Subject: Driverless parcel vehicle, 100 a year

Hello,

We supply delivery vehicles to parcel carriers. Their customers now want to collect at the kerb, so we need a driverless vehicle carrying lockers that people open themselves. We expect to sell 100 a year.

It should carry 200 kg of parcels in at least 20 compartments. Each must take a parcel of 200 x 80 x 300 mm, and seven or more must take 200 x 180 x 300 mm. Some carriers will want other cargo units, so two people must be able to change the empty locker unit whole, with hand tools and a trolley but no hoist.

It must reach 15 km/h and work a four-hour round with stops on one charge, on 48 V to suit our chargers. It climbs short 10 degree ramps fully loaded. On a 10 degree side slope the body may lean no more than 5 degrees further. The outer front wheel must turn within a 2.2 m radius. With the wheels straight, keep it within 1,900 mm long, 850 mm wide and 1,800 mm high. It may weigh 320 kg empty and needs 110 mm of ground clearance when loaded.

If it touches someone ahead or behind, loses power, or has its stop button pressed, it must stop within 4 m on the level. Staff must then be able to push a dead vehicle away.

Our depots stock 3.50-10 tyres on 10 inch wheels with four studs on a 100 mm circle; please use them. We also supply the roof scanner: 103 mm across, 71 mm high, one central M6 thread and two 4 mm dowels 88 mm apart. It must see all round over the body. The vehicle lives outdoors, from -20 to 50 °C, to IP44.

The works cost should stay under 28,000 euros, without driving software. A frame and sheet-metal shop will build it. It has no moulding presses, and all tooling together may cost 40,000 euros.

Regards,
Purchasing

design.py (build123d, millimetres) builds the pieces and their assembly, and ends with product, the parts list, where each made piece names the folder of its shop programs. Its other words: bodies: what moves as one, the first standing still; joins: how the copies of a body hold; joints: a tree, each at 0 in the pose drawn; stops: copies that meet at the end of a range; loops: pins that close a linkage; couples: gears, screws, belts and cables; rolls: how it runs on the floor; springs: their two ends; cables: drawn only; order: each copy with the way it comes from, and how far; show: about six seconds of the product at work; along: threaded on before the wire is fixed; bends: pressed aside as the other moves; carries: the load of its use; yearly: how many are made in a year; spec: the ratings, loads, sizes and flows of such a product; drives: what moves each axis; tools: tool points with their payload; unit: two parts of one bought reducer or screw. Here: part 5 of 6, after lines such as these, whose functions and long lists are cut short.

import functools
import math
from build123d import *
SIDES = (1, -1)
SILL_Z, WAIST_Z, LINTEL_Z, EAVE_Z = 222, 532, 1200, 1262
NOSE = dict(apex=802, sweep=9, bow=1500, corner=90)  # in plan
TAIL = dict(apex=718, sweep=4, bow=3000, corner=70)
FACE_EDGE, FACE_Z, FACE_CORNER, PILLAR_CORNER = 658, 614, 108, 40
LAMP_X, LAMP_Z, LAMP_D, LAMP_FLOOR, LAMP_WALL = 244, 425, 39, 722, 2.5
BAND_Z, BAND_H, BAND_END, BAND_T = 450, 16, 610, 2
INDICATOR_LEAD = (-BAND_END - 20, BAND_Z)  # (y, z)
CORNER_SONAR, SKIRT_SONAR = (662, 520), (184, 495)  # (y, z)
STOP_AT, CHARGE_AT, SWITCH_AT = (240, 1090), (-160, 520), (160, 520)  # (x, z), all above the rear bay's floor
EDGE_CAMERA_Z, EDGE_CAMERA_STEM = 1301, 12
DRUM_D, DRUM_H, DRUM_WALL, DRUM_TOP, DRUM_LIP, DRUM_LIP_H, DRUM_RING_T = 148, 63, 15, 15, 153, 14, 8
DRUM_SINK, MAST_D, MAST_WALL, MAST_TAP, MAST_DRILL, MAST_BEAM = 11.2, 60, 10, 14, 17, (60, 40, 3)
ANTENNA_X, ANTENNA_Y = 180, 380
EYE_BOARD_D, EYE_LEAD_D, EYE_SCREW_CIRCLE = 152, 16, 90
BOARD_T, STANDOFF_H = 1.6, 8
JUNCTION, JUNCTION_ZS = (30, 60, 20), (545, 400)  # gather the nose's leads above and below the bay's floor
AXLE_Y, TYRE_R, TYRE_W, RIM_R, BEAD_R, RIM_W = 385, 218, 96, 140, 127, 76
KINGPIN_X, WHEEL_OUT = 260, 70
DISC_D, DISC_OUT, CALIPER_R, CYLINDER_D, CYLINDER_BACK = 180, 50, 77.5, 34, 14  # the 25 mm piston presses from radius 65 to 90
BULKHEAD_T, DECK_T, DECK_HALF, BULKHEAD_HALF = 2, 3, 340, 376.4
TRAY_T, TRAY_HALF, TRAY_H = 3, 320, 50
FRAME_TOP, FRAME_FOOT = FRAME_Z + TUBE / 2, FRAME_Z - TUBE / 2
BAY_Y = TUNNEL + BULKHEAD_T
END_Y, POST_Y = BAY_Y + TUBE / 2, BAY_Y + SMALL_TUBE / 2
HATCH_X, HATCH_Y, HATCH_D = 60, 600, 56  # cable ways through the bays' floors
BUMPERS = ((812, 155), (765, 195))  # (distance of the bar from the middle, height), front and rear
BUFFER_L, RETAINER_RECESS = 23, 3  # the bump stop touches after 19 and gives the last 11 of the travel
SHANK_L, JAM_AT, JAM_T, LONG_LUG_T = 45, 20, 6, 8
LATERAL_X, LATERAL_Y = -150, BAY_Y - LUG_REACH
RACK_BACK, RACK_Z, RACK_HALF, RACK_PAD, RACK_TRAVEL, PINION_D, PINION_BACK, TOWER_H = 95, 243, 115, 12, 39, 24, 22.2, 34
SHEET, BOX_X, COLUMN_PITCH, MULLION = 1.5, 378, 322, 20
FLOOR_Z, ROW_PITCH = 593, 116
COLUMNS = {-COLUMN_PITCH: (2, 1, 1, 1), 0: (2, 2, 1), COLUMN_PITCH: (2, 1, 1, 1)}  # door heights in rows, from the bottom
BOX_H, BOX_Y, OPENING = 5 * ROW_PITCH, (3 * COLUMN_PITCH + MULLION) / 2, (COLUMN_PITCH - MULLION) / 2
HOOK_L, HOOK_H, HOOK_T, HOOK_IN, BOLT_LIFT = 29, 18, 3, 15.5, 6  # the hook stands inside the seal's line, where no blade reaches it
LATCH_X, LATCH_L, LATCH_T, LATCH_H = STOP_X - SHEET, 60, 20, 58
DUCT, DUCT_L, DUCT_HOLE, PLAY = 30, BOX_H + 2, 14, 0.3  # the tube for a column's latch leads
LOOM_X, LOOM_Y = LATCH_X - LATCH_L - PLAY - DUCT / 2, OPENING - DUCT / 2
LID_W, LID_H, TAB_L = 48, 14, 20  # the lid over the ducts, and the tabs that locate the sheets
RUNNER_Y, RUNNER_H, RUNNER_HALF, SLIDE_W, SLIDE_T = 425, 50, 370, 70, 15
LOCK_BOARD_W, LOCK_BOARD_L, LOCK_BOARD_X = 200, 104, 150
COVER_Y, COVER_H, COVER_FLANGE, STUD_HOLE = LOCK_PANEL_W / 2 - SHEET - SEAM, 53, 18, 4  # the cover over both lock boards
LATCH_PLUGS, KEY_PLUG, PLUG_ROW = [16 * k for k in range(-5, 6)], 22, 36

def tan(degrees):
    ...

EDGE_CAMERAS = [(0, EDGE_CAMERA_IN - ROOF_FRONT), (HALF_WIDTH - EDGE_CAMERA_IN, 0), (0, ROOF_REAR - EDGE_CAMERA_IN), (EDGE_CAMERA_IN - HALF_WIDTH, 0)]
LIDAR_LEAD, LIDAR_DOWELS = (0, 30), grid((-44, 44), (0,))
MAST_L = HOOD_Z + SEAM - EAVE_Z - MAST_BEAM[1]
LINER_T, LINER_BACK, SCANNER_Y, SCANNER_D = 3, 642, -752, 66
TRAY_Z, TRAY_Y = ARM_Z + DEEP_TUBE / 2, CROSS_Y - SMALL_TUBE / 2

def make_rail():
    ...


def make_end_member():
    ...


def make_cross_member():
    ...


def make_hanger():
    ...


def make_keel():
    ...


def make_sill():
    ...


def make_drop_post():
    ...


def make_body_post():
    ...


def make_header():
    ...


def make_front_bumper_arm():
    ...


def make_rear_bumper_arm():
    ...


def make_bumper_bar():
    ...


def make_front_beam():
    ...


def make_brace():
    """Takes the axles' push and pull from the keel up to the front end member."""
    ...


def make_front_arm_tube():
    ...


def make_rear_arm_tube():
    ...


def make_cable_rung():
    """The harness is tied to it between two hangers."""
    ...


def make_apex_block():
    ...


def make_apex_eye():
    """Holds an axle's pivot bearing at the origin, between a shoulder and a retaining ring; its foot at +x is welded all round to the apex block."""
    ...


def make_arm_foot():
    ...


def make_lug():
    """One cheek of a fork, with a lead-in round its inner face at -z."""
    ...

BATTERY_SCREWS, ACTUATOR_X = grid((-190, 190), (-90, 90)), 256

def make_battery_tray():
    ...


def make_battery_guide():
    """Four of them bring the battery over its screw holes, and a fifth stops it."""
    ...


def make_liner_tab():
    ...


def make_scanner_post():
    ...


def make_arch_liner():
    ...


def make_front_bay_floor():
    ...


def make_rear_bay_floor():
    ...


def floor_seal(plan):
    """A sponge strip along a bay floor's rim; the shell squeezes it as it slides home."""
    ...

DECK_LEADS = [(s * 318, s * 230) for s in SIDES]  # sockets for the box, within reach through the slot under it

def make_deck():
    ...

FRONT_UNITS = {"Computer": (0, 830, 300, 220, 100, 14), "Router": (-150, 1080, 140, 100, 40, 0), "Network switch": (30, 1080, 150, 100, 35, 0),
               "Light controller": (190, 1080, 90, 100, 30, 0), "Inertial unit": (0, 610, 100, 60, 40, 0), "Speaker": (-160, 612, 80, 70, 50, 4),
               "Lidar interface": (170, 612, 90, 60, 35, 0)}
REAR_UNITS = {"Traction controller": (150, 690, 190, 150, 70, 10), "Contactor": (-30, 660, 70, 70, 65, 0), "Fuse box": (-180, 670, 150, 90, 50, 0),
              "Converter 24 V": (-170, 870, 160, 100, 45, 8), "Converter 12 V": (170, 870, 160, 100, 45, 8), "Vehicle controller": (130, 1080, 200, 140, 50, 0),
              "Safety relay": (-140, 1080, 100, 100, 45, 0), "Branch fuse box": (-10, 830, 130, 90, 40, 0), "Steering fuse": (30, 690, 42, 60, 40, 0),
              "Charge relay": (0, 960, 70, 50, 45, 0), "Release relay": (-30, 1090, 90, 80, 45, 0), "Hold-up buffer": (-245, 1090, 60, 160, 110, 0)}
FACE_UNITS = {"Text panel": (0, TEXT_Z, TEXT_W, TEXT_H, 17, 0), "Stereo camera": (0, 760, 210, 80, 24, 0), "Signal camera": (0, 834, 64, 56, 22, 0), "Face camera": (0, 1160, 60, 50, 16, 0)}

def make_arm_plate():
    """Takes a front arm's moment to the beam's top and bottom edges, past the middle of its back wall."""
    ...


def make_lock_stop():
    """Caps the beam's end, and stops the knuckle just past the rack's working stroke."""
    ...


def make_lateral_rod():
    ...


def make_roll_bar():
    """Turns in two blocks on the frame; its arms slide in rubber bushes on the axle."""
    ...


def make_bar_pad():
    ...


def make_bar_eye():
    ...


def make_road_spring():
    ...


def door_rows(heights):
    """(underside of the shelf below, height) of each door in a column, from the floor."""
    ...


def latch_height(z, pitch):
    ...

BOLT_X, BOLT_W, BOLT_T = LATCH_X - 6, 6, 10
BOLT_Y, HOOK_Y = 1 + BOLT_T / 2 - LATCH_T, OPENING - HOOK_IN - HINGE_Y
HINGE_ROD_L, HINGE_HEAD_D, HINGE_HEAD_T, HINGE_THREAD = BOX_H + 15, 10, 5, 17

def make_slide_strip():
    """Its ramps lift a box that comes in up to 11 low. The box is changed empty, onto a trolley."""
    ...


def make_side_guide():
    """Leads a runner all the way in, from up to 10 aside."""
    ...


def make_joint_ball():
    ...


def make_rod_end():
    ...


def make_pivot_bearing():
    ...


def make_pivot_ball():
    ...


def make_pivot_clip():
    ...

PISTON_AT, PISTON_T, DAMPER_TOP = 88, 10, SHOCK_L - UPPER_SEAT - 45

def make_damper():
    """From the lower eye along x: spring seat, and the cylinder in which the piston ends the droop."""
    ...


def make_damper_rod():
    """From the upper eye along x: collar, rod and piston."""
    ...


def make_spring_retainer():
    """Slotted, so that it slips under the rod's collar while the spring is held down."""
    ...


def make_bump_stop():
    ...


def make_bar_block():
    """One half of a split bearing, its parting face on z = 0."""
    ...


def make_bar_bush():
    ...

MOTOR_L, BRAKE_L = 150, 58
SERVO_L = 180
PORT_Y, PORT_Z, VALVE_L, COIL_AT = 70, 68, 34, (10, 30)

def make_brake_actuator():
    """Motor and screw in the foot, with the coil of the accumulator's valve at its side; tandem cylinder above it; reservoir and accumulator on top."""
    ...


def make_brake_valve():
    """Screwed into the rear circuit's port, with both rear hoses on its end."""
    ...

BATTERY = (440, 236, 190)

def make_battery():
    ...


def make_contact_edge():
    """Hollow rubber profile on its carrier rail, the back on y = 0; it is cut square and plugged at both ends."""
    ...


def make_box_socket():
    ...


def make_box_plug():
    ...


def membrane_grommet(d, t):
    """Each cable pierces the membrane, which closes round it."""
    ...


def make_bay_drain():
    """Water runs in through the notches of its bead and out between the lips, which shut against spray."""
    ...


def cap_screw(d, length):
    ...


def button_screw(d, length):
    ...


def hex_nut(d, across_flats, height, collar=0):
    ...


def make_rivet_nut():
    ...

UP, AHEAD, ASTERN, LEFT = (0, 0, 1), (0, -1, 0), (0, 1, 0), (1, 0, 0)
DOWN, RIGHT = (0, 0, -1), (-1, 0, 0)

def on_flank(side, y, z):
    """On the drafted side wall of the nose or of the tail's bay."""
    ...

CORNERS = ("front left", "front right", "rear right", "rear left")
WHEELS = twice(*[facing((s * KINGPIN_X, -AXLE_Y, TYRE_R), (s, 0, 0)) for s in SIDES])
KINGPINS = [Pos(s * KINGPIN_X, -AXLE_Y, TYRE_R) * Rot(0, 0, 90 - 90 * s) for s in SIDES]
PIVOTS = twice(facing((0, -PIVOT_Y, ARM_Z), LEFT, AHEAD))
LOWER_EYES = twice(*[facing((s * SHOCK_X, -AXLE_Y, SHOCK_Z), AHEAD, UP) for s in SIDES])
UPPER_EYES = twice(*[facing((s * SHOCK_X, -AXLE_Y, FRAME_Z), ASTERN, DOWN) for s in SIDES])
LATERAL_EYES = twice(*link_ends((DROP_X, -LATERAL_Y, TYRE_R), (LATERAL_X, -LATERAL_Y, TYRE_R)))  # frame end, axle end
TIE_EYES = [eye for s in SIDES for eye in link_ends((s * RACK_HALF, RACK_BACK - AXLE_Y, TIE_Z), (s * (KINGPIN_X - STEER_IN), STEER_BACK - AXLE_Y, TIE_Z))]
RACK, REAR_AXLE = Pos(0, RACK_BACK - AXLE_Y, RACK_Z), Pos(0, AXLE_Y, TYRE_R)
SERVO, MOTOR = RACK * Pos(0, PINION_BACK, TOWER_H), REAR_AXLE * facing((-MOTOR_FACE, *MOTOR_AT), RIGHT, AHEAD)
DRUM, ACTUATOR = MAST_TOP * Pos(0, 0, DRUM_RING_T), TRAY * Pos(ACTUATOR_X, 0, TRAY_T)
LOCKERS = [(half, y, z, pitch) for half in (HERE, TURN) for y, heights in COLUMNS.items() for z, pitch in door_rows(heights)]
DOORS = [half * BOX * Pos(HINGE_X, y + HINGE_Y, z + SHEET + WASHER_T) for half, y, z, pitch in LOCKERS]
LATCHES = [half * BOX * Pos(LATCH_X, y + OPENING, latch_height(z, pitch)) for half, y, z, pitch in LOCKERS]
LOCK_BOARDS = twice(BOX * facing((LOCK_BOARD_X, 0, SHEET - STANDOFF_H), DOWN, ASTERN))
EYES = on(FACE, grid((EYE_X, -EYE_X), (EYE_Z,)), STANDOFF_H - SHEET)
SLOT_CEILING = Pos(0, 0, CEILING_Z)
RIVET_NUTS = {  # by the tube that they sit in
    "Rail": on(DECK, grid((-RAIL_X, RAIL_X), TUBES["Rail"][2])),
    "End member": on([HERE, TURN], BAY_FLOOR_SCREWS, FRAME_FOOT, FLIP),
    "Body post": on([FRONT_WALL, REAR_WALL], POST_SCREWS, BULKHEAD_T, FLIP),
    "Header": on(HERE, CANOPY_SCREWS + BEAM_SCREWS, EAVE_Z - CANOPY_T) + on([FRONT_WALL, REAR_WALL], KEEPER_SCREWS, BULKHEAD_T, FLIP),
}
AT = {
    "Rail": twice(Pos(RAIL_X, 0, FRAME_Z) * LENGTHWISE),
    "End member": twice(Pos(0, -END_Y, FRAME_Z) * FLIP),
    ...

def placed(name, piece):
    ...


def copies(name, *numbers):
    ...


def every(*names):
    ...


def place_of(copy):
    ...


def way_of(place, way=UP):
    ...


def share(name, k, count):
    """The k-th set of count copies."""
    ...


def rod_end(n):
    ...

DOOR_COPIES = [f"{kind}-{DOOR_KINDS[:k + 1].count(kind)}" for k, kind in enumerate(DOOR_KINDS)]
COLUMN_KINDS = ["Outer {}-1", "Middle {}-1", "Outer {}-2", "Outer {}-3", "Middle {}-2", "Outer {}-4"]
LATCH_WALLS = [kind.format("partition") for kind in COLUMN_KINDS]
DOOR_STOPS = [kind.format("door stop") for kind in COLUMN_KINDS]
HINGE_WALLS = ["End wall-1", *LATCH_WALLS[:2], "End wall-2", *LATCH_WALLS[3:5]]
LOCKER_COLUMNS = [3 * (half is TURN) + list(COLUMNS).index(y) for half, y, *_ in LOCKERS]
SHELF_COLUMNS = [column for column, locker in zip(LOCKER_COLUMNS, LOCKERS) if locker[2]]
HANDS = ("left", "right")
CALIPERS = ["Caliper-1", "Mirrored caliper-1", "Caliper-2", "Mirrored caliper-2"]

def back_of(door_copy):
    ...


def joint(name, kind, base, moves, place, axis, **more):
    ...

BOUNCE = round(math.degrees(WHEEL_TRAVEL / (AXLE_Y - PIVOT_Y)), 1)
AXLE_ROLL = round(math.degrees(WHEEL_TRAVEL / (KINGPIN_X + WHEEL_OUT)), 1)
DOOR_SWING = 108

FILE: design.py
JOINTS = [
    *[joint(f"{end} suspension", "ball", "chassis", f"{end} axle", pivot, ASTERN, range={"tilt": [-BOUNCE, BOUNCE], "lean": [-0.4, 0.4], "turn": [-AXLE_ROLL, AXLE_ROLL]})
      for end, pivot in zip(("front", "rear"), PIVOTS)],
    *[joint(f"{end} lateral rod", "ball", "chassis", f"{end} lateral rod", eye, LEFT) for end, eye in zip(("front", "rear"), LATERAL_EYES[::2])],
    *[joint(f"{corner} damper eye", "ball", "chassis", f"{corner} damper rod", eye, UP) for corner, eye in zip(CORNERS, UPPER_EYES)],
    *[joint(f"{corner} damper", "slide", f"{corner} damper rod", f"{corner} damper", eye * Pos(PISTON_AT, 0), UP) for corner, eye in zip(CORNERS, LOWER_EYES)],
    joint("steering", "slide", "front axle", "rack", RACK, LEFT, range=[-RACK_TRAVEL, RACK_TRAVEL]),
    joint("steering pinion", "hinge", "front axle", "pinion", AT["Rack pinion"][0], UP),
    *[joint(f"{hand} kingpin", "hinge", "front axle", f"{hand} knuckle", pin, UP) for hand, pin in zip(HANDS, KINGPINS)],
    *[joint(f"{hand} tie rod", "ball", "rack", f"{hand} tie rod", eye, way_of(eye, LEFT)) for hand, eye in zip(HANDS, TIE_EYES[::2])],
    *[joint(f"{corner} wheel", "hinge", base, f"{corner} wheel", wheel * Pos(0, 0, DISC_OUT), LEFT)
      for corner, wheel, base in zip(CORNERS, WHEELS, ("left knuckle", "right knuckle", "rear axle", "rear axle"))],
    joint("countershaft", "hinge", "rear axle", "countershaft", AT["Countershaft"][0], LEFT),
    joint("motor rotor", "hinge", "rear axle", "motor rotor", MOTOR, LEFT),
    *[joint(f"latch {n}", "slide", "chassis", f"bolt {n}", latch * Pos(BOLT_X - LATCH_X, BOLT_Y, HOOK_H / 2 + 4), UP, range=[0, BOLT_LIFT]) for n, latch in enumerate(LATCHES, 1)],
    *[joint(f"door {n}", "hinge", "chassis", f"door {n}", place, DOWN, range=[0, DOOR_SWING], after={f"latch {n}": BOLT_LIFT}) for n, place in enumerate(DOORS, 1)],
]
LOOPS = [{"between": pair, "at": eye.position, "axis": way_of(eye), "type": "ball"} for pair, eye in [
    *[((f"{end} lateral rod", f"{end} axle"), eye) for end, eye in zip(("front", "rear"), LATERAL_EYES[1::2])],
    *[((f"{corner} damper", f"{corner.split()[0]} axle"), eye) for corner, eye in zip(CORNERS, LOWER_EYES)],
    *[((f"{hand} tie rod", f"{hand} knuckle"), eye) for hand, eye in zip(HANDS, TIE_EYES[1::2])]]]

# ---------------------------------------------------------------- joins


def joined(kind, these, those, count=1):
    """Joins each of these copies to the nearest of those."""
    near = lambda copy: sorted(those, key=lambda other: (place_of(other).position - place_of(copy).position).length)[:count]
    return [[copy, other, kind] for copy in these for other in near(copy)]


JOINS = [
    # MIG fillets on the frame, the beam and the arms
    *[pair for piece, base, count in [
        ("End member", "Rail", 2), ("Cross member", "Rail", 2), ("Hanger", "Cross member", 1), ("Hanger", "Battery tray", 1), ("Keel", "Battery tray", 1), ("Sill", "Keel", 1),
        ("Drop post", "End member", 1), ("Body post", "End member", 1), ("Body post", "Header", 1), ("Front bumper arm", "Drop post", 1), ("Rear bumper arm", "Drop post", 1),
        ("Front bumper arm", "Bumper bar", 1), ("Rear bumper arm", "Bumper bar", 1), ("Fork plate", "Front beam", 1), ("Long lug", "Front beam", 1), ("Arm plate", "Front beam", 1), ("Front arm tube", "Arm plate", 1),
        ("Front arm tube", "Apex block", 1), ("Front arm tube", "Rack plate", 1), ("Rear arm tube", "Apex block", 1), ("Rear arm tube", "Arm foot", 1),
        ("Bar pad", "Drop post", 1), ("Bar eye", "Front beam", 1), ("Cable rung", "Hanger", 2), ("Brace", "Hanger", 1), ("Brace", "End member", 1), ("Battery guide", "Battery tray", 1),
        ("Liner tab", "Rail", 1), ("Scanner post", "Front bumper arm", 1), ("Apex eye", "Apex block", 1), ("Lock stop", "Front beam", 1), ("Mast", "Mast beam", 1),
    ] for pair in joined("weld", copies(piece), copies(base), count)],
    *joined("weld", share("Lug", 0, 4), ["Keel-1"]), *joined("weld", share("Lug", 1, 4), copies("Drop post")),
    *joined("weld", share("Lug", 1, 8), copies("Rail")), *joined("weld", share("Lug", 4, 4), copies("Fork plate")),
    # TIG stitches on the locker box and its doors, with seam sealer between them
    *joined("weld", [*every("Centre wall", "End wall"), *LATCH_WALLS], ["Box floor-1", "Box top-1"], 2), *joined("weld", [*copies("End wall"), *LATCH_WALLS], ["Centre wall-1"]),
    *[[shelf, walls[column], "weld"] for shelf, column in zip(copies("Shelf"), SHELF_COLUMNS) for walls in (LATCH_WALLS, HINGE_WALLS, copies("Hinge post"), DOOR_STOPS)],
    *[[post, base, "weld"] for post, *bases in zip(copies("Hinge post"), HINGE_WALLS, DOOR_STOPS) for base in bases], *[[back_of(copy), copy, "weld"] for copy in DOOR_COPIES],
    *[[kind.format("door stop"), base, "weld"] for kind in COLUMN_KINDS for base in (kind.format("partition"), "Box floor-1", "Box top-1")],
    *[[kind.format("duct"), base, "weld"] for kind in COLUMN_KINDS for base in ("Box floor-1", "Box top-1")], *[[hook, copy, "weld"] for hook, copy in zip(copies("Door hook"), DOOR_COPIES)],
    *joined("weld", every("Runner", "Corner block", "Lock panel"), ["Box floor-1", "Box top-1"]), *joined("weld", copies("Runner cap"), copies("Runner")),
    *[pair for piece, base in [
        ("Kingpin bush", "Knuckle"), ("Inboard bearing outer ring", "Hub"), ("Outboard bearing outer ring", "Hub"), ("Wheel stud", "Hub"), ("Carrier nut", "Face carrier"),
        ("Eye standoff", "Face carrier"), ("Lock standoff", "Box floor"), ("Cover stud", "Box floor"), ("Shell nut", "Shell bracket"), ("Skirt nut", "Skirt bracket"), ("Roof nut", "Roof bracket"),
        ("Pivot bearing", "Apex eye"), ("Lid standoff", "Box top"), ("Outlet nut", "Front bay floor"),
        ("Motor rotor", "Input pinion"), ("Servo shaft", "Rack pinion"),  # sliding splines, which part when the motor is unscrewed
        ("Tyre", "Wheel"),  # wire beads, levered over the flanges and held against them by 2.5 bar
    ] for pair in joined("press", copies(piece), copies(base))],
    *[[nut, LATCH_WALLS[LOCKER_COLUMNS[k // 2]], "press"] for k, nut in enumerate(copies("Latch nut"))],
    *[pair for nut, tube in zip(copies("Rivet nut"), [tube for tube, places in RIVET_NUTS.items() for _ in places]) for pair in joined("crimp", [nut], copies(tube))],
    *[pair for n, hand in enumerate(HANDS, 1) for pair in ([f"Lamp grommet-{n}", f"{hand.title()} lamp housing-1", "snap"], [f"Head lamp-{n}", f"Lamp grommet-{n}", "press"])],
    ["Roof grommet-1", "Roof-1", "snap"], ["Beam grommet-1", "Mast beam-1", "snap"], *joined("snap", copies("Duct grommet"), ["Box floor-1"]), *joined("snap", copies("Eye grommet"), ["Face carrier-1"]),
    *joined("snap", copies("Cover grommet"), ["Lock cover-1"]), *joined("snap", copies("Pivot clip"), copies("Apex eye")),
    *[pair for k, floor in enumerate(every("Front bay floor", "Rear bay floor")) for pair in joined("snap", share("Bay grommet", k, 2) + share("Bay drain", k, 2), [floor])],
    # Elastic polyurethane adhesive and foam tape, 0.5 to 1 thick, are drawn as a line of 0.1
    *[[kind.format("door seal"), kind.format("door stop"), "glue"] for kind in COLUMN_KINDS],
    *joined("glue", [*every("Face frame", "Left lamp housing", "Right lamp housing", "Lamp band", "Indicator", "Number plate", "Plate holder", "Slot floor", "Nose sonar", "Nose junction"),
                     *share("Shell bracket", 0, 6), "Pillar screen-1", "Keypad-1", "Card reader-1"], ["Nose-1"]),
    *joined("glue", [*every("Tail sonar", "Tail lamp", "Service nut"), *share("Shell bracket", 1, 6), "Pillar screen-2", "Keypad-2", "Card reader-2"], ["Tail-1"]),
    *[[f"{hand.title()} lamp lens-1", f"{hand.title()} lamp housing-1", "glue"] for hand in HANDS],
    *[pair for piece, base in [
        ("Face window", "Face frame"), ("Plate holder", "Number plate"), ("Skirt bracket", "Skirt"), ("Skirt sonar", "Skirt"), ("Roof bracket", "Roof"), ("Edge camera", "Roof"), ("Hood", "Roof"), ("Grille", "Hood"),
        ("Eye ring", "Eye board"), ("Antenna", "Canopy"), ("Weather strip", "Roof"), ("Service gasket", "Service cover"), ("Console gasket", "Console"),
        ("Front floor seal", "Front bay floor"), ("Rear floor seal", "Rear bay floor"),
        ("Contact edge", "Bumper bar"),  # the rubber clips into its own carrier rail, and the rail is bonded
    ] for pair in joined("glue", copies(piece), copies(base))],
]

# ---------------------------------------------------------------- order of assembly


def bring(these, way=UP, travel=100, **more):
    return [{"put": these, "from": way, "travel": travel, **more}]


def fit(these, way=UP, travel=50):
    """Steps for copies that come from a way given in their own axes."""
    ways = {}
    for copy in these:
        ways.setdefault(way_of(place_of(copy), way), []).append(copy)
    return [{"put": some, "from": way, "travel": travel} for way, some in ways.items()]


def group(name, first, steps, **way_in):
    return [{"group": name, "steps": [{"put": first}, *steps]}, {"put": ["@" + name], **way_in}]


def link_steps(name, rod, first, path):
    ends = [step for n in (first, first + 1) for step in fit([f"Jam nut-{n}"], DOWN) + fit(rod_end(n), RIGHT)]
    return group(name, [rod], ends, path=path)


def eye_bolts(*numbers):
    return fit(copies("Eye bolt", *numbers), travel=52) + fit(copies("Eye nut", *numbers), travel=19)


def apex_steps(n):
    return fit([f"Apex eye-{n}"], RIGHT) + fit([f"Pivot bearing-{n}", f"Pivot ball-{n}"]) + fit([f"Pivot clip-{n}"])


def filter_steps(*numbers):
    return [step for n in numbers for step in fit([f"Filter louvre-{n}", f"Filter mat-{n}"])]


def corner_steps(k):
    """A front knuckle with its arm, hub and tie rod."""
    n, hand, out = k + 1, HANDS[k], [(150 * SIDES[k], 0, 0)]
    bearing = lambda which: [f"{which} bearing {ring} ring-{n}" for ring in ("inner", "outer")]
    return [
        *group(f"{hand} knuckle", [f"Knuckle-{n}"], fit(copies("Kingpin bush", n, n + 2), DOWN) + fit([f"{hand.title()} steering arm-1"], travel=150) + fit([*share("Knuckle screw", k, 4), f"Grease nipple-{n}"]),
               path=out),
        *fit([f"Kingpin-{n}"], DOWN, 120), *fit([f"Axle washer-{n}"]), *fit([f"Axle nut-{n}"]),
        *group(f"{hand} hub", [f"Hub-{n}"], fit(bearing("Inboard"), DOWN) + fit(bearing("Outboard")) + fit(share("Wheel stud", k, 4)), path=out),
        *fit([f"Axle washer-{n + 2}"]), *fit([f"Axle nut-{n + 2}"]),
        *link_steps(f"{hand} tie rod", f"Tie rod-{n}", 5 + 2 * k, [(0, 0, 80)]),
    ]


def brake_steps(k):
    return fit(share("Brake disc", k, 2), travel=100) + fit(CALIPERS[2 * k:2 * k + 2], RIGHT, 80) + fit(share("Caliper screw", k, 4), travel=30)


def bracket_steps(kind, k, count, way):
    """Each bracket gets its clinch nut before it is bonded in."""
    return [step for bracket, nut in zip(share(f"{kind} bracket", k, count), share(f"{kind} nut", k, count))
            for step in group(bracket.lower(), [bracket], fit([nut]), path=[way_of(place_of(bracket), Vector(way) * 100)])]


def column_steps(column):
    """The box is stacked up lengthwise, each sheet on its tabs: a partition with its clinch nuts, then shelves, door stop and hinge post."""
    wall = LATCH_WALLS[column]
    nuts = [nut for k, nut in enumerate(copies("Latch nut")) if LOCKER_COLUMNS[k // 2] == column]
    shelves = [shelf for shelf, own in zip(copies("Shelf"), SHELF_COLUMNS) if own == column]
    return [*group(wall.lower(), [wall], fit(nuts), path=[way_of(place_of(wall), move) for move in ((0, 0, 2 * SHEET), (0, -25, 0), (400, 0, 0))]),
            *fit(shelves, LEFT, 400), *fit([DOOR_STOPS[column]], LEFT), *fit([f"Hinge post-{column + 1}"], UP, BOX_H + 20)]


def shell_fittings(k):
    return fit([f"{name}-{k + 1}" for name in ("Pillar screen", "Keypad", "Card reader")]) + bracket_steps("Shell", k, 6, DOWN)


FRAME_STEPS = [
    {"put": copies("Rail")}, *bring(copies("Cross member")), *bring(copies("End member")), *bring(every("Hanger", "Drop post"), DOWN), *bring(["Battery tray-1"], DOWN),
    *bring(["Keel-1"], DOWN), *bring(copies("Sill"), DOWN), *fit(share("Lug", 0, 16), LEFT), *bring(every("Front bumper arm", "Rear bumper arm"), DOWN, 150), *fit(copies("Bumper bar"), AHEAD),
    *bring(copies("Body post")), *bring(copies("Header")), *fit(copies("Cable rung"), AHEAD), *fit(copies("Bar pad")), *bring(copies("Brace"), DOWN),
    *bring(copies("Battery guide")), *fit(every("Liner tab", "Scanner post"), LEFT), *fit(copies("Rivet nut"), travel=20),
]
FRONT_AXLE_STEPS = [
    *fit(copies("Lock stop"), LEFT), *fit(copies("Fork plate"), LEFT, 100), *fit([*share("Lug", 4, 4), "Long lug-1", *copies("Bar eye")], LEFT), *bring(copies("Arm plate"), ASTERN), *bring(copies("Front arm tube"), ASTERN),
    *bring(["Apex block-1"], ASTERN), *bring(["Rack plate-1"]), *apex_steps(1), *bring(every("Rack housing", "Rack bar", "Rack pinion", "Bellows")), *fit(copies("Rack screw")),
    *bring(every("Steering servo", "Servo shaft")), *fit(copies("Servo screw"), travel=200), *corner_steps(0), *corner_steps(1), *fit(every("Tie screw", "Arm bolt"), travel=60),
    *fit(copies("Eye nut", 15, 16), travel=18), *brake_steps(0),
]
REAR_AXLE_STEPS = [
    *group("rear arm", ["Apex block-2"], bring(copies("Rear arm tube"), ASTERN) + bring(copies("Arm foot"), ASTERN) + apex_steps(2), path=[(0, 0, -150)]),
    *fit(copies("Foot screw"), travel=30), {"put": every("Motor stator", "Motor rotor", "Parking brake"), "path": [(-40, 0, 0), (0, 0, 250)]},
    {"put": copies("Motor screw"), "path": [(-222, 0, 0), (0, 0, 250)]}, *brake_steps(1),
]
FACE_STEPS = [
    *fit(copies("Carrier nut"), travel=10), *fit(copies("Eye standoff"), DOWN), *fit(copies("Eye grommet")),
    *fit(every(*FACE_UNITS, "Eye board")), *fit(every("Face screw", "Eye screw", "Eye ring")),
]
BOX_STEPS = [
    *fit(copies("Lock standoff"), DOWN, 20), *fit(copies("Cover stud")), *bring(["Centre wall-1"]),
    *[step for column in (2, 1, 0, 5, 4, 3) for step in column_steps(column)], *fit(copies("End wall"), AHEAD),
    *group("box top", ["Box top-1"], fit(copies("Lid standoff"), DOWN), path=[(0, 0, 100)]), *bring(every("Outer duct", "Middle duct"), travel=DUCT_L + 30),
    *bring(every("Runner", "Lock panel"), DOWN), *bring(copies("Runner cap"), DOWN), *fit(copies("Corner block")),
    *fit(every("Lock board", "Release lock", "Duct grommet")), *fit([*copies("Lock board screw"), *copies("Panel nut", 3, 4)]),
    *[{"put": [f"Latch-{n}", f"Latch bolt-{n}"], "path": [way_of(latch, (0, -40, 0)), way_of(latch, (120, 0, 0))]} for n, latch in enumerate(LATCHES, 1)],
    *fit(copies("Latch screw"), travel=30), *fit(every("Outer door seal", "Middle door seal", "Door washer"), LEFT), *fit(copies("Duct lid")), *fit(copies("Lid screw")),
    *[step for n, copy in enumerate(DOOR_COPIES, 1) for step in group(
        copy.lower(), [copy], fit([f"Door hook-{n}"], RIGHT) + fit([back_of(copy)], RIGHT), path=[way_of(place_of(copy), (100, 0, 0))], aside={f"Latch bolt-{n}": (0, 0, BOLT_LIFT)})],
    *bring(copies("Hinge rod"), travel=HINGE_ROD_L + 30), *fit(copies("Hinge nut")),
    *group("lock cover", ["Lock cover-1"], fit(copies("Cover grommet")), path=[(0, 0, -100)]), *fit(copies("Cover nut"), travel=70),
]
NOSE_STEPS = [
    *bring(["Slot floor-1"], ASTERN, 400), *shell_fittings(0), *fit(every("Nose sonar", "Nose junction")),
    *bring(every("Face frame", "Left lamp housing", "Right lamp housing", "Plate holder"), AHEAD, 250), *bring(every("Face window", "Lamp band", "Number plate"), AHEAD, 250),
    *bring(every("Left lamp lens", "Right lamp lens"), AHEAD), *bring(copies("Indicator"), AHEAD, 250), *fit(copies("Lamp grommet")), *fit(copies("Head lamp"), DOWN, 70),
]
TAIL_STEPS = [
    *shell_fittings(1), *fit(copies("Service switch"), DOWN, 300), *fit(every("Tail sonar", "Tail lamp", "Stop button", "Charge socket", "Tow switch", "Tow socket"), travel=60),
    *group("console", ["Console-1"], fit(["Console gasket-1"], DOWN), path=[(0, 60, 0)]), *fit([*every("Console nut", "Switch nut", "Socket nut", "Service nut"), "Panel nut-5"]),
]
SERVICE_STEPS = [*fit(["Service gasket-1"], ASTERN), *fit(copies("Fan"), DOWN), *filter_steps(1, 2), *fit(copies("Fan screw"), travel=60), *fit(copies("Fan nut"))]
MAST_STEPS = [
    *fit(["Drum ring-1"]), *fit(every("Mast screw", "Drum seal")),
    *group("lidar", ["Lidar drum-1"], bring(["Lidar seal-1"]) + bring(["Lidar-1"]) + fit(copies("Lidar screw"), travel=100), path=[(0, 0, 50)]),
    *fit(copies("Drum screw"), travel=150),
]
ROOF_STEPS = [
    *bracket_steps("Roof", 0, 4, DOWN), *bring(every("Edge camera", "Roof grommet")), *bring(["Weather strip-1"], DOWN),
    *group("hood", ["Hood-1"], fit(copies("Grille")), path=[(0, 0, 100)]),
]
ORDER = [
    *FRAME_STEPS,
    *group("front bay floor", ["Front bay floor-1"], fit([*copies("Outlet nut"), "Nose socket-2"]) + fit(["Panel nut-7"]), path=[(0, 0, -60), (0, -400, 0)]),
    *fit(["Rear bay floor-1"], ASTERN, 400), *fit(copies("Floor screw")), *fit(every("Front floor seal", "Rear floor seal", "Bay grommet", "Bay drain")),
    *filter_steps(3), *fit(copies("Outlet screw")),
    *[step for n, corner in enumerate(CORNERS, 1) for step in group(
        f"{corner} coil-over", [f"Damper-{n}", f"Damper rod-{n}", f"Bump stop-{n}", *copies("Damper ball", n, n + 4)],
        bring([f"Road spring-{n}"], travel=220) + [{"put": [f"Spring retainer-{n}"], "path": [(0, 0, -RETAINER_RECESS - 0.1), way_of(UPPER_EYES[n - 1], (0, 0, -70))]}], path=[(0, 0, -300)])],
    *link_steps("front lateral rod", "Lateral rod-1", 1, [(0, 60, 0), (0, 0, -200)]), *link_steps("rear lateral rod", "Lateral rod-2", 3, [(0, -60, 0), (0, 0, -200)]), *eye_bolts(*range(3, 9)),
    *group("front axle", ["Front beam-1"], FRONT_AXLE_STEPS, path=[(0, 0, -400)]),
    *group("rear axle", every("Axle housing", "Half shaft", "Differential", "Countershaft", "Input pinion"), REAR_AXLE_STEPS, path=[(0, 0, -400)]),
    *eye_bolts(1, 2, *range(9, 13)), *[{"put": [f"Eye bolt-{n}"], "path": [(0, 0, 52), (-20 * side, 0, 0), (0, 0, 300)]} for n, side in enumerate(SIDES, 13)],
    *fit(copies("Eye nut", 13, 14), travel=22),
    *fit(copies("Bar bush"), travel=25), *fit(share("Bar block", 0, 4), DOWN), *fit(copies("Roll bar"), ASTERN, 260), *fit(share("Bar block", 1, 4)), *fit(copies("Bar screw")),
    *bring(["Battery-1"], RIGHT, 600), *group("brake unit", ["Brake actuator-1"], fit(["Brake valve-1"]), path=[(150, 0, 0)]), *fit(copies("Tray screw")),
    *group("front bulkhead", ["Front bulkhead-1"], [
        *bring(share("Guide rail", 0, 2), ASTERN), *fit([*share("Guide screw", 0, 4), *every(*FRONT_UNITS)]), *group("face", ["Face carrier-1"], FACE_STEPS, path=[(0, -200, 0)]),
        *fit(every("Front bay screw", "Carrier screw"))], path=[(0, 320, 0), (0, 0, 800)]),
    *group("rear bulkhead", ["Rear bulkhead-1"], [*bring(share("Guide rail", 1, 2), AHEAD), *fit([*share("Guide screw", 1, 4), *every(*REAR_UNITS)]), *fit(copies("Rear bay screw"))],
           path=[(0, -150, 0), (0, 0, 800)]),
    *fit(copies("Bulkhead screw")), *bring(["Deck-1"], LEFT, 800), *bring(every("Deck screw", "Box socket", "Slide strip")), *bring(copies("Side guide")), *fit(copies("Strip screw")),
    *[{"put": [f"Panel nut-{n}"], "path": [(0, 0, -16), (100 * side, 0, 0)]} for n, side in enumerate(SIDES, 1)],
    *fit(copies("Arch liner"), travel=150), *[{"put": share("Liner screw", k, 4), "path": [(0, 0, -50), (150 * side, 0, 0)]} for k, side in enumerate(SIDES)],
    *fit(copies("Keeper"), ASTERN), *fit(copies("Keeper screw")),
    *bring(["Canopy-1"]), *group("mast", ["Mast beam-1"], bring(["Mast-1"]) + bring(["Beam grommet-1"], travel=MAST_L + 30), path=[(0, 0, 100)]), *bring(every("Canopy screw", "Beam screw", "Antenna")),
    *group("scanner", ["Slot ceiling-1"], bring(["Scanner-1"]) + fit(copies("Scanner screw")), path=[(0, -250, 0)]), *fit(copies("Ceiling screw")),
    *fit(["Nose socket-1"]), *fit(["Panel nut-6"]), *fit(copies("Nose plug"), travel=20),  # plugged in on their service loops, while the nose stands before the frame
    *group("nose", ["Nose-1"], NOSE_STEPS, path=[(0, -450, 0)]), *group("tail", ["Tail-1"], TAIL_STEPS, path=[(0, 400, 0)]), *fit(copies("Shell screw")),
    *group("service cover", ["Service cover-1"], SERVICE_STEPS, path=[(0, 100, 0)]), *fit(copies("Service screw")),
    *group("roof", ["Roof-1"], ROOF_STEPS, path=[(0, 0, 220)]), {"put": copies("Roof screw"), "path": [(0, 0, -120), (800, 0, 0)]}, *MAST_STEPS,
    *[step for k, hand in enumerate(HANDS) for step in group(
        f"{hand} skirt", [f"Skirt-{k + 1}"], bracket_steps("Skirt", k, 3, RIGHT) + fit(share("Skirt sonar", k, 2)), path=[(200 * SIDES[k], 0, 0)])],
    *fit(copies("Skirt screw")), *group("locker box", ["Box floor-1"], BOX_STEPS, path=[(850, 0, 0)]), *fit(copies("Corner plate")), *fit(copies("Corner screw")),
    *[{"put": [copy], "path": [(0, 0, 9), way_of(place_of(copy), (120, 0, 0))]} for copy in copies("Box plug")],
    *[step for n, wheel in enumerate(WHEELS, 1) for step in group(f"wheel {n}", [f"Wheel-{n}"], fit([f"Tyre-{n}"], travel=120), path=[way_of(wheel, (0, 0, 200))])],
    *fit(copies("Wheel nut")), *fit(copies("Contact edge"), AHEAD),
]

# ---------------------------------------------------------------- cables and hoses

POWER, SIGNAL, DATA = "#e8641b rubber", "black rubber", "#2b5fa8 rubber"
LANE_Z, ATTIC_Z, CELLAR_Z = FRAME_FOOT - 23, EAVE_Z + 10, FLOOR_Z - 36


def lead(d, finish, *route):
    """A cable along a route, bent at 3.2 diameters. A point is on the chassis unless a body's name comes before it."""
    stops = [(p[0], Vector(*p[1:])) if isinstance(p, tuple) and isinstance(p[0], str) else ("chassis", Vector(p)) for p in route]
    stops = [stop for stop, before in zip(stops, [None, *stops]) if not before or (stop[1] - before[1]).length > 1]
    through = [[*stops[0], (stops[1][1] - stops[0][1]).normalized()]]
    for (_, a), (body, b), (_, c) in zip(stops, stops[1:], stops[2:]):
        come, go = (b - a).normalized(), (c - b).normalized()
        leg = min(max(3.2 * d * tan(min(come.get_angle(go), 120) / 2), d), 0.48 * (b - a).length, 0.48 * (c - b).length)
        through += [[body, b - come * leg, come], [body, b + go * leg, go]]
    return {"d": d, "finish": finish, "through": [*through, [*stops[-1], (stops[-1][1] - stops[-2][1]).normalized()]]}


def plug(name, u, depth, drop=34):
    """From the socket at u of a unit on a bulkhead, down and out into the bay."""
    low = -{**FRONT_UNITS, **REAR_UNITS}[name][3] / 2 - 8
    return [(AT[name][0] * Pos(u, v, w)).position for v, w in ((low, 17), (low - drop, 17), (low - drop, depth))]


def into(name, u, depth, drop=34):
    return plug(name, u, depth, drop)[::-1]


def behind(copy, stem, out=32, u=0):
    """From the terminal at u on the end of a fitting's stem, straight on."""
    return [(place_of(copy) * Pos(u, 0, -along)).position for along in (stem, stem + out)]


def hatch(way, x, dy=0):
    """From the lane under the deck up through a bay's floor."""
    return [(x, way * (HATCH_Y + dy), z) for z in (LANE_Z - 14, FRAME_TOP + 20)]


def latch_lead(k):
    """From a latch up its duct and along under the lid, then down the middle duct into the lock cover, to its plug on the board."""
    half, y, z, pitch = LOCKERS[k]
    row, level, plug_y = door_rows(COLUMNS[y]).index((z, pitch)), FLOOR_Z + latch_height(z, pitch), LATCH_PLUGS[k % len(LATCH_PLUGS)]
    x, own, shared, lid = LOOM_X - 1.5 - 3.2 * row, y + OPENING - LATCH_T / 2, LOOM_Y + 3.2 * y / COLUMN_PITCH, FLOOR_Z + BOX_H + LID_H - 4
    route = [(LATCH_X - LATCH_L, own, level), (x, own, level), *([(x, own, lid), (x, shared, lid)] if y else []), (x + 6.3, shared, FLOOR_Z + 40),
             (x + 6.3, shared, CELLAR_Z), (x - 40, plug_y, CELLAR_Z), (LOCK_BOARD_X + PLUG_ROW, plug_y, CELLAR_Z), (LOCK_BOARD_X + PLUG_ROW, plug_y, BOARD_FACE)]
    return lead(3, SIGNAL, *[(half * Pos(*p)).position for p in route])


def junction_way(junction, side, way):
    """Along the nose's inside into the side of one of its junctions."""
    return [(AT["Nose junction"][junction] * Pos(-side * u, 15 * way, w)).position for u, w in ((150, JUNCTION[2]), (JUNCTION[0] / 2, JUNCTION[2] / 2))]


def nose_lead(copy, stem, out, way):
    """From a fitting in the nose's flank, clipped down its pillar and round its corner, to the upper junction."""
    start = behind(copy, stem, out)
    side = math.copysign(1, start[1].X)
    end = junction_way(0, side, way)
    foot = [(start[1].X, start[1].Y, end[0].Z)] if start[1].Z > FACE_Z else []
    return lead(4, SIGNAL, *start, *foot, (side * 290, -745, end[0].Z), *end)


def service_loop(junction, *bight):
    """From a nose plug to its junction, with slack for the 450 that the nose is drawn off."""
    return lead(6, SIGNAL, (AT["Nose plug"][junction] * Pos(-28, 0, 15)).position, *bight, *[(AT["Nose junction"][junction] * Pos(0, 0, JUNCTION[2] + out)).position for out in (45, 0)])


def servo_lead(d, finish, start, x, dy, out, down=0):
    """From the rear bay along the lane, and in a loop that follows the front axle to the servo's side."""
    z = SERVO_PLUG.Z - down
    return lead(d, finish, *start, *hatch(1, x, dy)[::-1], (x, -170, LANE_Z), (out, -215, LANE_Z - 40), ("front axle", out, SERVO_PLUG.Y, z), ("front axle", math.copysign(SERVO_PLUG.X, x), SERVO_PLUG.Y, z))


def roof_lead(start, x, unit, u):
    return lead(5, DATA, *start, (x, start[-1][1] - 40, ATTIC_Z), (x, -BAY_Y - 140, ATTIC_Z), (x, -BAY_Y - 140, 1160), *into(unit, u, 140))


def brake_hose(k):
    way, side = (-1, -1, 1, 1)[k], (1, -1, -1, 1)[k]
    axle, port, lane = f"{CORNERS[k].split()[0]} axle", TRAY_Z + TRAY_T + PORT_Z, 98 + 4 * side
    carrier, x, y = f"{HANDS[k]} knuckle" if k < 2 else axle, side * (KINGPIN_X + CYLINDER_BACK), way * (AXLE_Y + CALIPER_R)
    return lead(6, SIGNAL, (ACTUATOR_X + 5 * side, way * PORT_Y, port), (ACTUATOR_X + 5 * side, way * 112, port), (ACTUATOR_X + 5 * side, way * 112, LANE_Z + 4 * side), (lane, way * 112, LANE_Z + 4 * side),
                (lane, way * 260, LANE_Z), (axle, side * 90, way * (AXLE_Y + 50), 330), (axle, side * 190, way * (AXLE_Y + 55), 290), (carrier, x - side * 45, y, TYRE_R), (carrier, x, y, TYRE_R))


BOARD_FACE, COVER_DROP = FLOOR_Z + SHEET - STANDOFF_H - BOARD_T, RUNNER_H / 2 + SHEET - STANDOFF_H
BATTERY_TOP = TRAY_Z + TRAY_T + BATTERY[2]
MOTOR_BOX = (MOTOR * Pos(0, 86, 105)).position
BRAKE_PLUG, VALVE_PLUG = (MOTOR * Pos(0, 61.5, MOTOR_L + 15)).position, (ACTUATOR * Pos(52, *COIL_AT)).position
BEAM_Z = EAVE_Z + MAST_BEAM[1] / 2
SERVO_PLUG = (SERVO * Pos(26, 0, SERVO_L - 14)).position

# The 9 mm battery cables have one core of 16 mm2; every other supply cable carries its own return, to the fuse box's minus bar.
# 48 V, 100 A: battery > service switch > main fuse > contactor > traction controller, and contactor > steering fuse (15 A) > steering servo.
# The fuse box's ways, ahead of the contactor, feed both converters (10 A each) and take the charge relay (20 A).
# The charge socket's pins are dead until the charger's 12 V, on the pilot pins, closes that relay; the socket's plug switch opens the stop loop, so the robot can't drive off on its lead.
# 24 V, 15 A (8 A drawn): converter > branch fuse box > computer (7.5 A), each fan (1 A) and the hold-up buffer (5 A) > safety relay; the computer feeds the scanner.
# 12 V, 30 A (24 A drawn at most): converter > branch fuse box > brake actuator (15 A), vehicle controller (5 A), light controller (7.5 A), network switch (3 A), router and lidar interface (2 A each).
# The vehicle controller feeds lock boards and tail fittings, the light controller lamps and face, the switch five cameras by PoE, and the interface box the lidar.
# Traction motor: three phases and an encoder cable from the traction controller. Steering servo and brake actuator: CAN from the vehicle controller.
# Each latch has a four-core lead (2 A coil and door switch) to its side's lock board, which is on RS-485. The key switch opens that side's doors in turn; with the battery flat, 12 V is fed in at the box plug.
# Stop button, both contact edges, the plug switch and the buffer's supply-good contact lie in the safety relay's closed loop. Opening it at once takes the torque off traction motor and steering servo,
# whose brake then holds the rack, and lets the accumulator's valve open: all four discs brake at 0.35 g (charged to 26 bar empty, 45 laden), for 1.2 s on the level and 2.4 s down a slope of 10 degrees.
# After 3 s the relay drops the contactor and the parking brake's coil. If the supply is lost, the buffer feeds relay and coils (2.5 A) through that time, and switches itself off after 30 s.
# The coils of parking brake, servo brake and accumulator valve hang on the release relay, which at rest passes the safety relay's outputs. While the tow switch's key is held, it opens the stop loop and
# feeds them (2 A) from the buffer's cells, for 20 minutes, or from 24 V at the tow socket: both spring brakes lift, the valve shuts the accumulator and vents the calipers, and a dead robot can be pushed and steered.
# The fans in the service cover blow filtered air into the rear bay, under the roof, down over the computer and out by the filter in the front bay's floor. Battery, motors and brake actuator are bought sealed.
# Cables that share a lane are tied into one harness; their ties and end plugs are left out
# The hoses carry up to 45 bar to the front calipers and, through the proportioning valve, 0.3 of it to the rear ones; pistons and pads are drawn as one with their bodies
CABLES = [
    lead(9, POWER, (130, 85, BATTERY_TOP + 14), (72, 85, BATTERY_TOP + 14), (72, 250, LANE_Z - 14), (72, HATCH_Y, LANE_Z - 14), (72, HATCH_Y, SWITCH_AT[1]), *behind("Service switch-1", 40, 70, 12)[::-1]),
    lead(9, POWER, *behind("Service switch-1", 40, 36, -12), *into("Fuse box", -50, 80, 60)),
    lead(9, SIGNAL, (130, 65, BATTERY_TOP + 14), (60, 65, BATTERY_TOP + 14), *hatch(1, 60), *into("Traction controller", -70, 115, 60)),
    lead(5, SIGNAL, (130, 45, BATTERY_TOP + 14), (-44, 45, BATTERY_TOP + 14), *hatch(1, -44), *into("Vehicle controller", -80, 130)),
    *[lead(d, finish, *plug(a, u, depth, drop), *into(b, v, depth, drop)) for d, finish, a, u, b, v, depth, drop in [
        (9, POWER, "Fuse box", 50, "Contactor", -18, 90, 60), (9, POWER, "Contactor", 18, "Traction controller", -52, 90, 60),
        (7, POWER, "Contactor", 6, "Steering fuse", -5, 70, 46), (7, POWER, "Charge relay", -14, "Fuse box", -30, 120, 44),
        (9, SIGNAL, "Traction controller", -80, "Fuse box", 36, 104, 60), (4, SIGNAL, "Safety relay", 35, "Traction controller", 62, 125, 30),
        (6, POWER, "Fuse box", -10, "Converter 24 V", -55, 110, 38), (6, POWER, "Fuse box", 10, "Converter 12 V", -55, 120, 38),
        (7, POWER, "Converter 24 V", 55, "Branch fuse box", -48, 70, 44), (8, POWER, "Converter 12 V", -30, "Branch fuse box", 48, 90, 40),
        (5, SIGNAL, "Branch fuse box", -39, "Hold-up buffer", -12, 80, 34), (5, SIGNAL, "Hold-up buffer", 12, "Safety relay", -30, 60, 34),
        (5, SIGNAL, "Hold-up buffer", 0, "Release relay", -30, 100, 34), (6, SIGNAL, "Safety relay", -22, "Release relay", -21, 85, 38), (5, SIGNAL, "Branch fuse box", 39, "Vehicle controller", 80, 80, 34),
        (4, SIGNAL, "Safety relay", 30, "Contactor", -6, 140, 30), (4, SIGNAL, "Safety relay", 20, "Vehicle controller", -70, 70, 30),
        (5, SIGNAL, "Vehicle controller", 70, "Traction controller", 75, 100, 34),
        (5, DATA, "Computer", -20, "Network switch", -50, 130, 34), (5, DATA, "Network switch", -60, "Router", 40, 70, 34), (5, DATA, "Lidar interface", 0, "Network switch", 45, 135, 34),
        (5, DATA, "Computer", 0, "Inertial unit", 0, 80, 34), (4, SIGNAL, "Computer", 130, "Light controller", -30, 120, 30), (4, SIGNAL, "Light controller", -24, "Speaker", 0, 170, 30)]],
    lead(7, POWER, *behind("Charge socket-1", 36, 46, -8), *into("Charge relay", 14, 120, 44)),
    lead(4, SIGNAL, *behind("Charge socket-1", 36, 30, 8), *into("Safety relay", -36, 140)),
    *[lead(d, finish, *plug("Traction controller", u, 100, 56), *hatch(1, x, -12)[::-1], (x, LATERAL_Y, LANE_Z - 14), (x - 60, AXLE_Y, LANE_Z),
           ("rear axle", x - 94, MOTOR_BOX.Y, MOTOR_BOX.Z + 52), ("rear axle", x - 94, MOTOR_BOX.Y, MOTOR_BOX.Z))
      for d, finish, u, x in ((8, POWER, -20, -48), (8, POWER, 0, -57), (8, POWER, 20, -66), (6, SIGNAL, 45, -74))],
    servo_lead(7, POWER, plug("Steering fuse", 5, 105, 46), 48, -8, 84), servo_lead(5, SIGNAL, plug("Vehicle controller", -60, 140), -52, 0, -70),
    servo_lead(4, SIGNAL, plug("Safety relay", -8, 135), 50, 14, 72, 14), servo_lead(4, SIGNAL, plug("Release relay", 26, 125), -46, 10, -60, 14),
    lead(7, POWER, *plug("Branch fuse box", -30, 130, 44), *hatch(1, 78, -2)[::-1], (78, 0, LANE_Z + 6), *hatch(-1, 74), *into("Computer", 115, 120, 44)),
    lead(6, POWER, *plug("Branch fuse box", 22, 150), *hatch(1, 68, -12)[::-1], (66, 0, LANE_Z + 6), *hatch(-1, 62), *into("Light controller", 30, 130)),
    *[lead(5, POWER, *plug("Branch fuse box", u, 140), *hatch(1, x, dy)[::-1], (x, 0, LANE_Z + 12), *hatch(-1, x, -dy), *into(unit, v, 145))
      for u, x, dy, unit, v in ((0, 44, 3, "Router", 0), (7, 60, 12, "Network switch", 60), (14, 62, 18, "Lidar interface", -20))],
    lead(5, DATA, *plug("Vehicle controller", -50, 150), *hatch(1, -80)[::-1], (-80, 0, LANE_Z + 6), *hatch(-1, -76), *into("Computer", -130, 120)),
    *[lead(6, finish, *plug(unit, u, 160), *hatch(1, x, -16)[::-1], (x + 30, 400, LANE_Z + 12), (x + 30, y, LANE_Z + 12), (325, y, LANE_Z + 12), (325, y, TRAY_Z + 36), (ACTUATOR_X + 26, y, TRAY_Z + 36))
      for finish, unit, u, x, y in ((SIGNAL, "Vehicle controller", -40, 58, -40), (POWER, "Branch fuse box", 30, 51, -55))],
    lead(4, SIGNAL, *plug("Release relay", 6, 150), *hatch(1, 69, 2)[::-1], (94, 400, LANE_Z + 12), (94, VALVE_PLUG.Y, LANE_Z + 12), (338, VALVE_PLUG.Y, LANE_Z + 12), (338, VALVE_PLUG.Y, VALVE_PLUG.Z), VALVE_PLUG),
    lead(5, SIGNAL, *plug("Release relay", 16, 135), *hatch(1, -71, 12)[::-1], (-71, LATERAL_Y, LANE_Z - 14), (-140, AXLE_Y - 20, LANE_Z),
         ("rear axle", BRAKE_PLUG.X, BRAKE_PLUG.Y, BRAKE_PLUG.Z + 52), ("rear axle", *BRAKE_PLUG)),
    *[lead(5, SIGNAL, *plug("Vehicle controller", -25 + 5 * s, 170), *hatch(1, -64 + 4 * s, 2)[::-1], (-64 + 4 * s, y, LANE_Z + 14), (x, y, LANE_Z + 14), (x, y, FRAME_TOP + DECK_T - 14))
      for s, (x, y) in zip(SIDES, DECK_LEADS)],
    *[lead(5, SIGNAL, *[(angled * Pos(u, 0, 15)).position for u in (-28, -204)],
           *[(board * Pos(u, -PLUG_ROW, z)).position for u, z in ((COVER_Y + 30, COVER_DROP), (COVER_Y - 30, COVER_DROP), (0, 34), (0, BOARD_T))]) for angled, board in zip(AT["Box plug"], LOCK_BOARDS)],
    *[lead(3, SIGNAL, *behind(lock, 26), *[(board * Pos(KEY_PLUG, -PLUG_ROW, z)).position for z in (38, BOARD_T)]) for lock, board in zip(copies("Release lock"), LOCK_BOARDS)],
    *[latch_lead(k) for k in range(len(LOCKERS))],
    *[lead(4, SIGNAL, *behind(copy, stem), *into(unit, u, depth)) for copy, stem, unit, u, depth in [
        ("Console-1", 36, "Vehicle controller", 0, 110), ("Stop button-1", 40, "Safety relay", -15, 110), ("Keypad-2", 14, "Vehicle controller", 18, 95),
        ("Card reader-2", 14, "Vehicle controller", 60, 90), ("Tail lamp-1", 14, "Vehicle controller", 26, 180), ("Tail lamp-2", 14, "Vehicle controller", 52, 180),
        ("Fan-1", 25, "Branch fuse box", -20, 110), ("Fan-2", 25, "Branch fuse box", -12, 110), *[(f"Tail sonar-{n}", 22, "Vehicle controller", 28 + 5 * n, 190) for n in (1, 2, 3, 4)],
        ("Tow switch-1", 40, "Release relay", -12, 110), ("Tow socket-1", 14, "Release relay", -4, 120),
        ("Text panel-1", 0, "Light controller", -10, 150), ("Stereo camera-1", 0, "Computer", 20, 160), ("Signal camera-1", 0, "Computer", 35, 150), ("Face camera-1", 0, "Network switch", 0, 150)]],
    *[lead(3, SIGNAL, (eye * Pos(0, -EYE_LEAD_D, BOARD_T)).position, (eye * Pos(0, -EYE_LEAD_D, 16)).position, (eye * Pos(0, 0, 16)).position, (eye * Pos(0, 0, -50)).position,
           *into("Light controller", 6 * k, 110)) for k, eye in enumerate(EYES)],
    lead(4, SIGNAL, *behind("Pillar screen-2", 14), behind("Pillar screen-2", 14)[1] - (0, -10, 180), *into("Vehicle controller", 10, 85)),
    nose_lead("Pillar screen-1", 14, 32, 1), nose_lead("Keypad-1", 14, 27, 0), nose_lead("Card reader-1", 14, 27, 0), *[nose_lead(copy, 22, 27, -1) for copy in copies("Nose sonar")],
    *[lead(4, SIGNAL, *behind(f"Head lamp-{k + 1}", 12), (s * 150, -LAMP_FLOOR + 42, LAMP_Z), *junction_way(1, s, 0)) for k, s in enumerate(SIDES)],
    *[lead(3, SIGNAL, *[(s * x, *INDICATOR_LEAD) for x in (on_flank(1, *INDICATOR_LEAD).position.X, 345)], (s * 310, -LAMP_FLOOR + 25, BAND_Z - 10), (s * 160, -LAMP_FLOOR + 25, BAND_Z - 10),
           *junction_way(1, s, 1)) for s in SIDES],
    service_loop(0, (321, -600, 560), (150, -670, 520), (-150, -670, 520), (-150, -734, 545)), service_loop(1, (120, -660, 458), (120, -660, 340), (-110, -690, 340), (-110, -734, 400)),
    lead(6, SIGNAL, *behind("Nose socket-1", 14), *into("Computer", 100, 93, 38)), lead(6, SIGNAL, *behind("Nose socket-2", 14), *into("Light controller", 18, 153, 38)),

    lead(5, DATA, (0, SCANNER_Y, SLOT_CEILING.position.Z + LINER_T + 52), (0, SCANNER_Y, 350), *hatch(-1, -60, 12), *into("Computer", -60, 140)),
    lead(4, SIGNAL, (-60, -BUMPERS[0][0] - 15, BUMPERS[0][1] + 16), (-60, -BUMPERS[0][0] + 30, BUMPERS[0][1] + 24), (-60, -END_Y, BUMPERS[0][1] + 24), (-60, -END_Y, LANE_Z + 12),
         (-72, 300, LANE_Z + 14), *hatch(1, -72, 4), *into("Safety relay", 0, 160)),
    lead(4, SIGNAL, (-60, BUMPERS[1][0] + 15, BUMPERS[1][1] + 16), (-60, BUMPERS[1][0] - 30, BUMPERS[1][1] + 22), (-60, HATCH_Y + 16, BUMPERS[1][1] + 22), *hatch(1, -60, 16), *into("Safety relay", 10, 170)),
    *[lead(4, SIGNAL, *behind(f"Skirt sonar-{a}", 22), *behind(f"Skirt sonar-{b}", 22)[::-1]) for a, b in ((1, 2), (4, 3))],
    *[lead(4, SIGNAL, *behind(f"Skirt sonar-{n}", 22, 44), (s * 290, SKIRT_SONAR[0], LANE_Z + 16), (-56 + 6 * s, SKIRT_SONAR[0], LANE_Z + 16), *hatch(1, -56 + 6 * s, 10), *into("Vehicle controller", -10 + 3 * s, 200))
      for n, s in zip((2, 3), SIDES)],
    lead(5, DATA, *[(DRUM * Pos(*spot)).position for spot in ((*LIDAR_LEAD, DRUM_H), (*LIDAR_LEAD, 34), (0, 0, 8))], (0, 0, BEAM_Z), (0, -BAY_Y - 140, BEAM_Z), *into("Lidar interface", 20, 140)),
    *[roof_lead([(x, y, EDGE_CAMERA_Z - 14), (x, y, ATTIC_Z)], lane, "Network switch", lane / 3) for (x, y), lane in zip(EDGE_CAMERAS[1:], (100, -80, -100))],
    lead(5, DATA, (*EDGE_CAMERAS[0], EDGE_CAMERA_Z - 14), (*EDGE_CAMERAS[0], ATTIC_Z), (30, -BAY_Y - 160, ATTIC_Z), *into("Network switch", 15, 160)),
    *[roof_lead([(s * (ANTENNA_X - 60), s * ANTENNA_Y, ATTIC_Z)], s * 65, unit, 25) for s, unit in zip(SIDES, ("Inertial unit", "Router"))],
    *[brake_hose(k) for k in range(4)],
]

if __name__ == "__main__":
    assembly = Compound(children=[
        *placed("Rail", make_rail()),  # Rail
        *placed("End member", make_end_member()),  # End member
        *placed("Cross member", make_cross_member()),  # Cross member
        *placed("Hanger", make_hanger()),  # Hanger
        *placed("Brace", make_brace()),  # Brace
        *placed("Battery tray", make_battery_tray()),  # Battery tray
        *placed("Battery guide", make_battery_guide()),  # Battery guide
        *placed("Keel", make_keel()),  # Keel
        *placed("Sill", make_sill()),  # Sill
        *placed("Drop post", make_drop_post()),  # Drop post
        *placed("Body post", make_body_post()),  # Body post
        *placed("Header", make_header()),  # Header
        *placed("Front bumper arm", make_front_bumper_arm()),  # Front bumper arm
        *placed("Rear bumper arm", make_rear_bumper_arm()),  # Rear bumper arm
        *placed("Bumper bar", make_bumper_bar()),  # Bumper bar
        *placed("Contact edge", make_contact_edge()),  # Contact edge
        *placed("Lug", make_lug()),  # Lug
        *placed("Cable rung", make_cable_rung()),  # Cable rung
        *placed("Liner tab", make_liner_tab()),  # Liner tab
        *placed("Scanner post", make_scanner_post()),  # Scanner post
        *placed("Rivet nut", make_rivet_nut()),  # Rivet nut
        *placed("Deck", make_deck()),  # Deck
        *placed("Deck screw", button_screw(5, 16)),  # Deck screw
        *placed("Box socket", make_box_socket()),  # Box socket
        *placed("Box plug", make_box_plug()),  # Box plug
        *placed("Front bay floor", make_front_bay_floor()),  # Front bay floor
        *placed("Rear bay floor", make_rear_bay_floor()),  # Rear bay floor
        *placed("Front floor seal", floor_seal(NOSE)),  # Front floor seal
        *placed("Rear floor seal", floor_seal(TAIL)),  # Rear floor seal
        *placed("Floor screw", button_screw(5, 16)),  # Floor screw
        *placed("Bay grommet", membrane_grommet(HATCH_D, BULKHEAD_T)),  # Bay grommet
        *placed("Bay drain", make_bay_drain()),  # Bay drain
        *placed("Arch liner", make_arch_liner()),  # Arch liner
        *placed("Liner screw", button_screw(5, 12)),  # Liner screw
        *placed("Slide strip", make_slide_strip()),  # Slide strip
        *placed("Side guide", make_side_guide()),  # Side guide
        *placed("Strip screw", button_screw(5, 45)),  # Strip screw
        *placed("Battery", make_battery()),  # Battery
        *placed("Brake actuator", make_brake_actuator()),  # Brake actuator
        *placed("Brake valve", make_brake_valve()),  # Brake valve
        *placed("Tray screw", cap_screw(8, 16)),  # Tray screw
        *placed("Apex block", make_apex_block()),  # Apex block
        *placed("Apex eye", make_apex_eye()),  # Apex eye
        *placed("Pivot bearing", make_pivot_bearing()),  # Pivot bearing
        *placed("Pivot ball", make_pivot_ball()),  # Pivot ball
        *placed("Pivot clip", make_pivot_clip()),  # Pivot clip
        *placed("Front arm tube", make_front_arm_tube()),  # Front arm tube
        *placed("Rear arm tube", make_rear_arm_tube()),  # Rear arm tube
        *placed("Arm foot", make_arm_foot()),  # Arm foot
        *placed("Foot screw", cap_screw(10, 20)),  # Foot screw
        *placed("Rod end", make_rod_end()),  # Rod end
        *placed("Rod end ball", make_joint_ball()),  # Rod end ball
        *placed("Jam nut", hex_nut(12, 18, JAM_T)),  # Jam nut
        *placed("Lateral rod", make_lateral_rod()),  # Lateral rod
        *placed("Damper", make_damper()),  # Damper
        *placed("Damper rod", make_damper_rod()),  # Damper rod
        *placed("Damper ball", make_joint_ball()),  # Damper ball
        *placed("Bump stop", make_bump_stop()),  # Bump stop
        *placed("Spring retainer", make_spring_retainer()),  # Spring retainer
        *placed("Road spring", make_road_spring()),  # Road spring
        *placed("Eye bolt", cap_screw(10, 50)),  # Eye bolt
        *placed("Arm bolt", cap_screw(10, 50)),  # Arm bolt
        *placed("Eye nut", hex_nut(10, 16, 8.4, 3)),  # Eye nut
        *placed("Roll bar", make_roll_bar()),  # Roll bar
        *placed("Bar pad", make_bar_pad()),  # Bar pad
        *placed("Bar block", make_bar_block()),  # Bar block
        *placed("Bar screw", cap_screw(8, 35)),  # Bar screw
        *placed("Bar eye", make_bar_eye()),  # Bar eye
        *placed("Bar bush", make_bar_bush()),  # Bar bush
        *placed("Front beam", make_front_beam()),  # Front beam
        *placed("Arm plate", make_arm_plate()),  # Arm plate
        *placed("Lock stop", make_lock_stop()),  # Lock stop
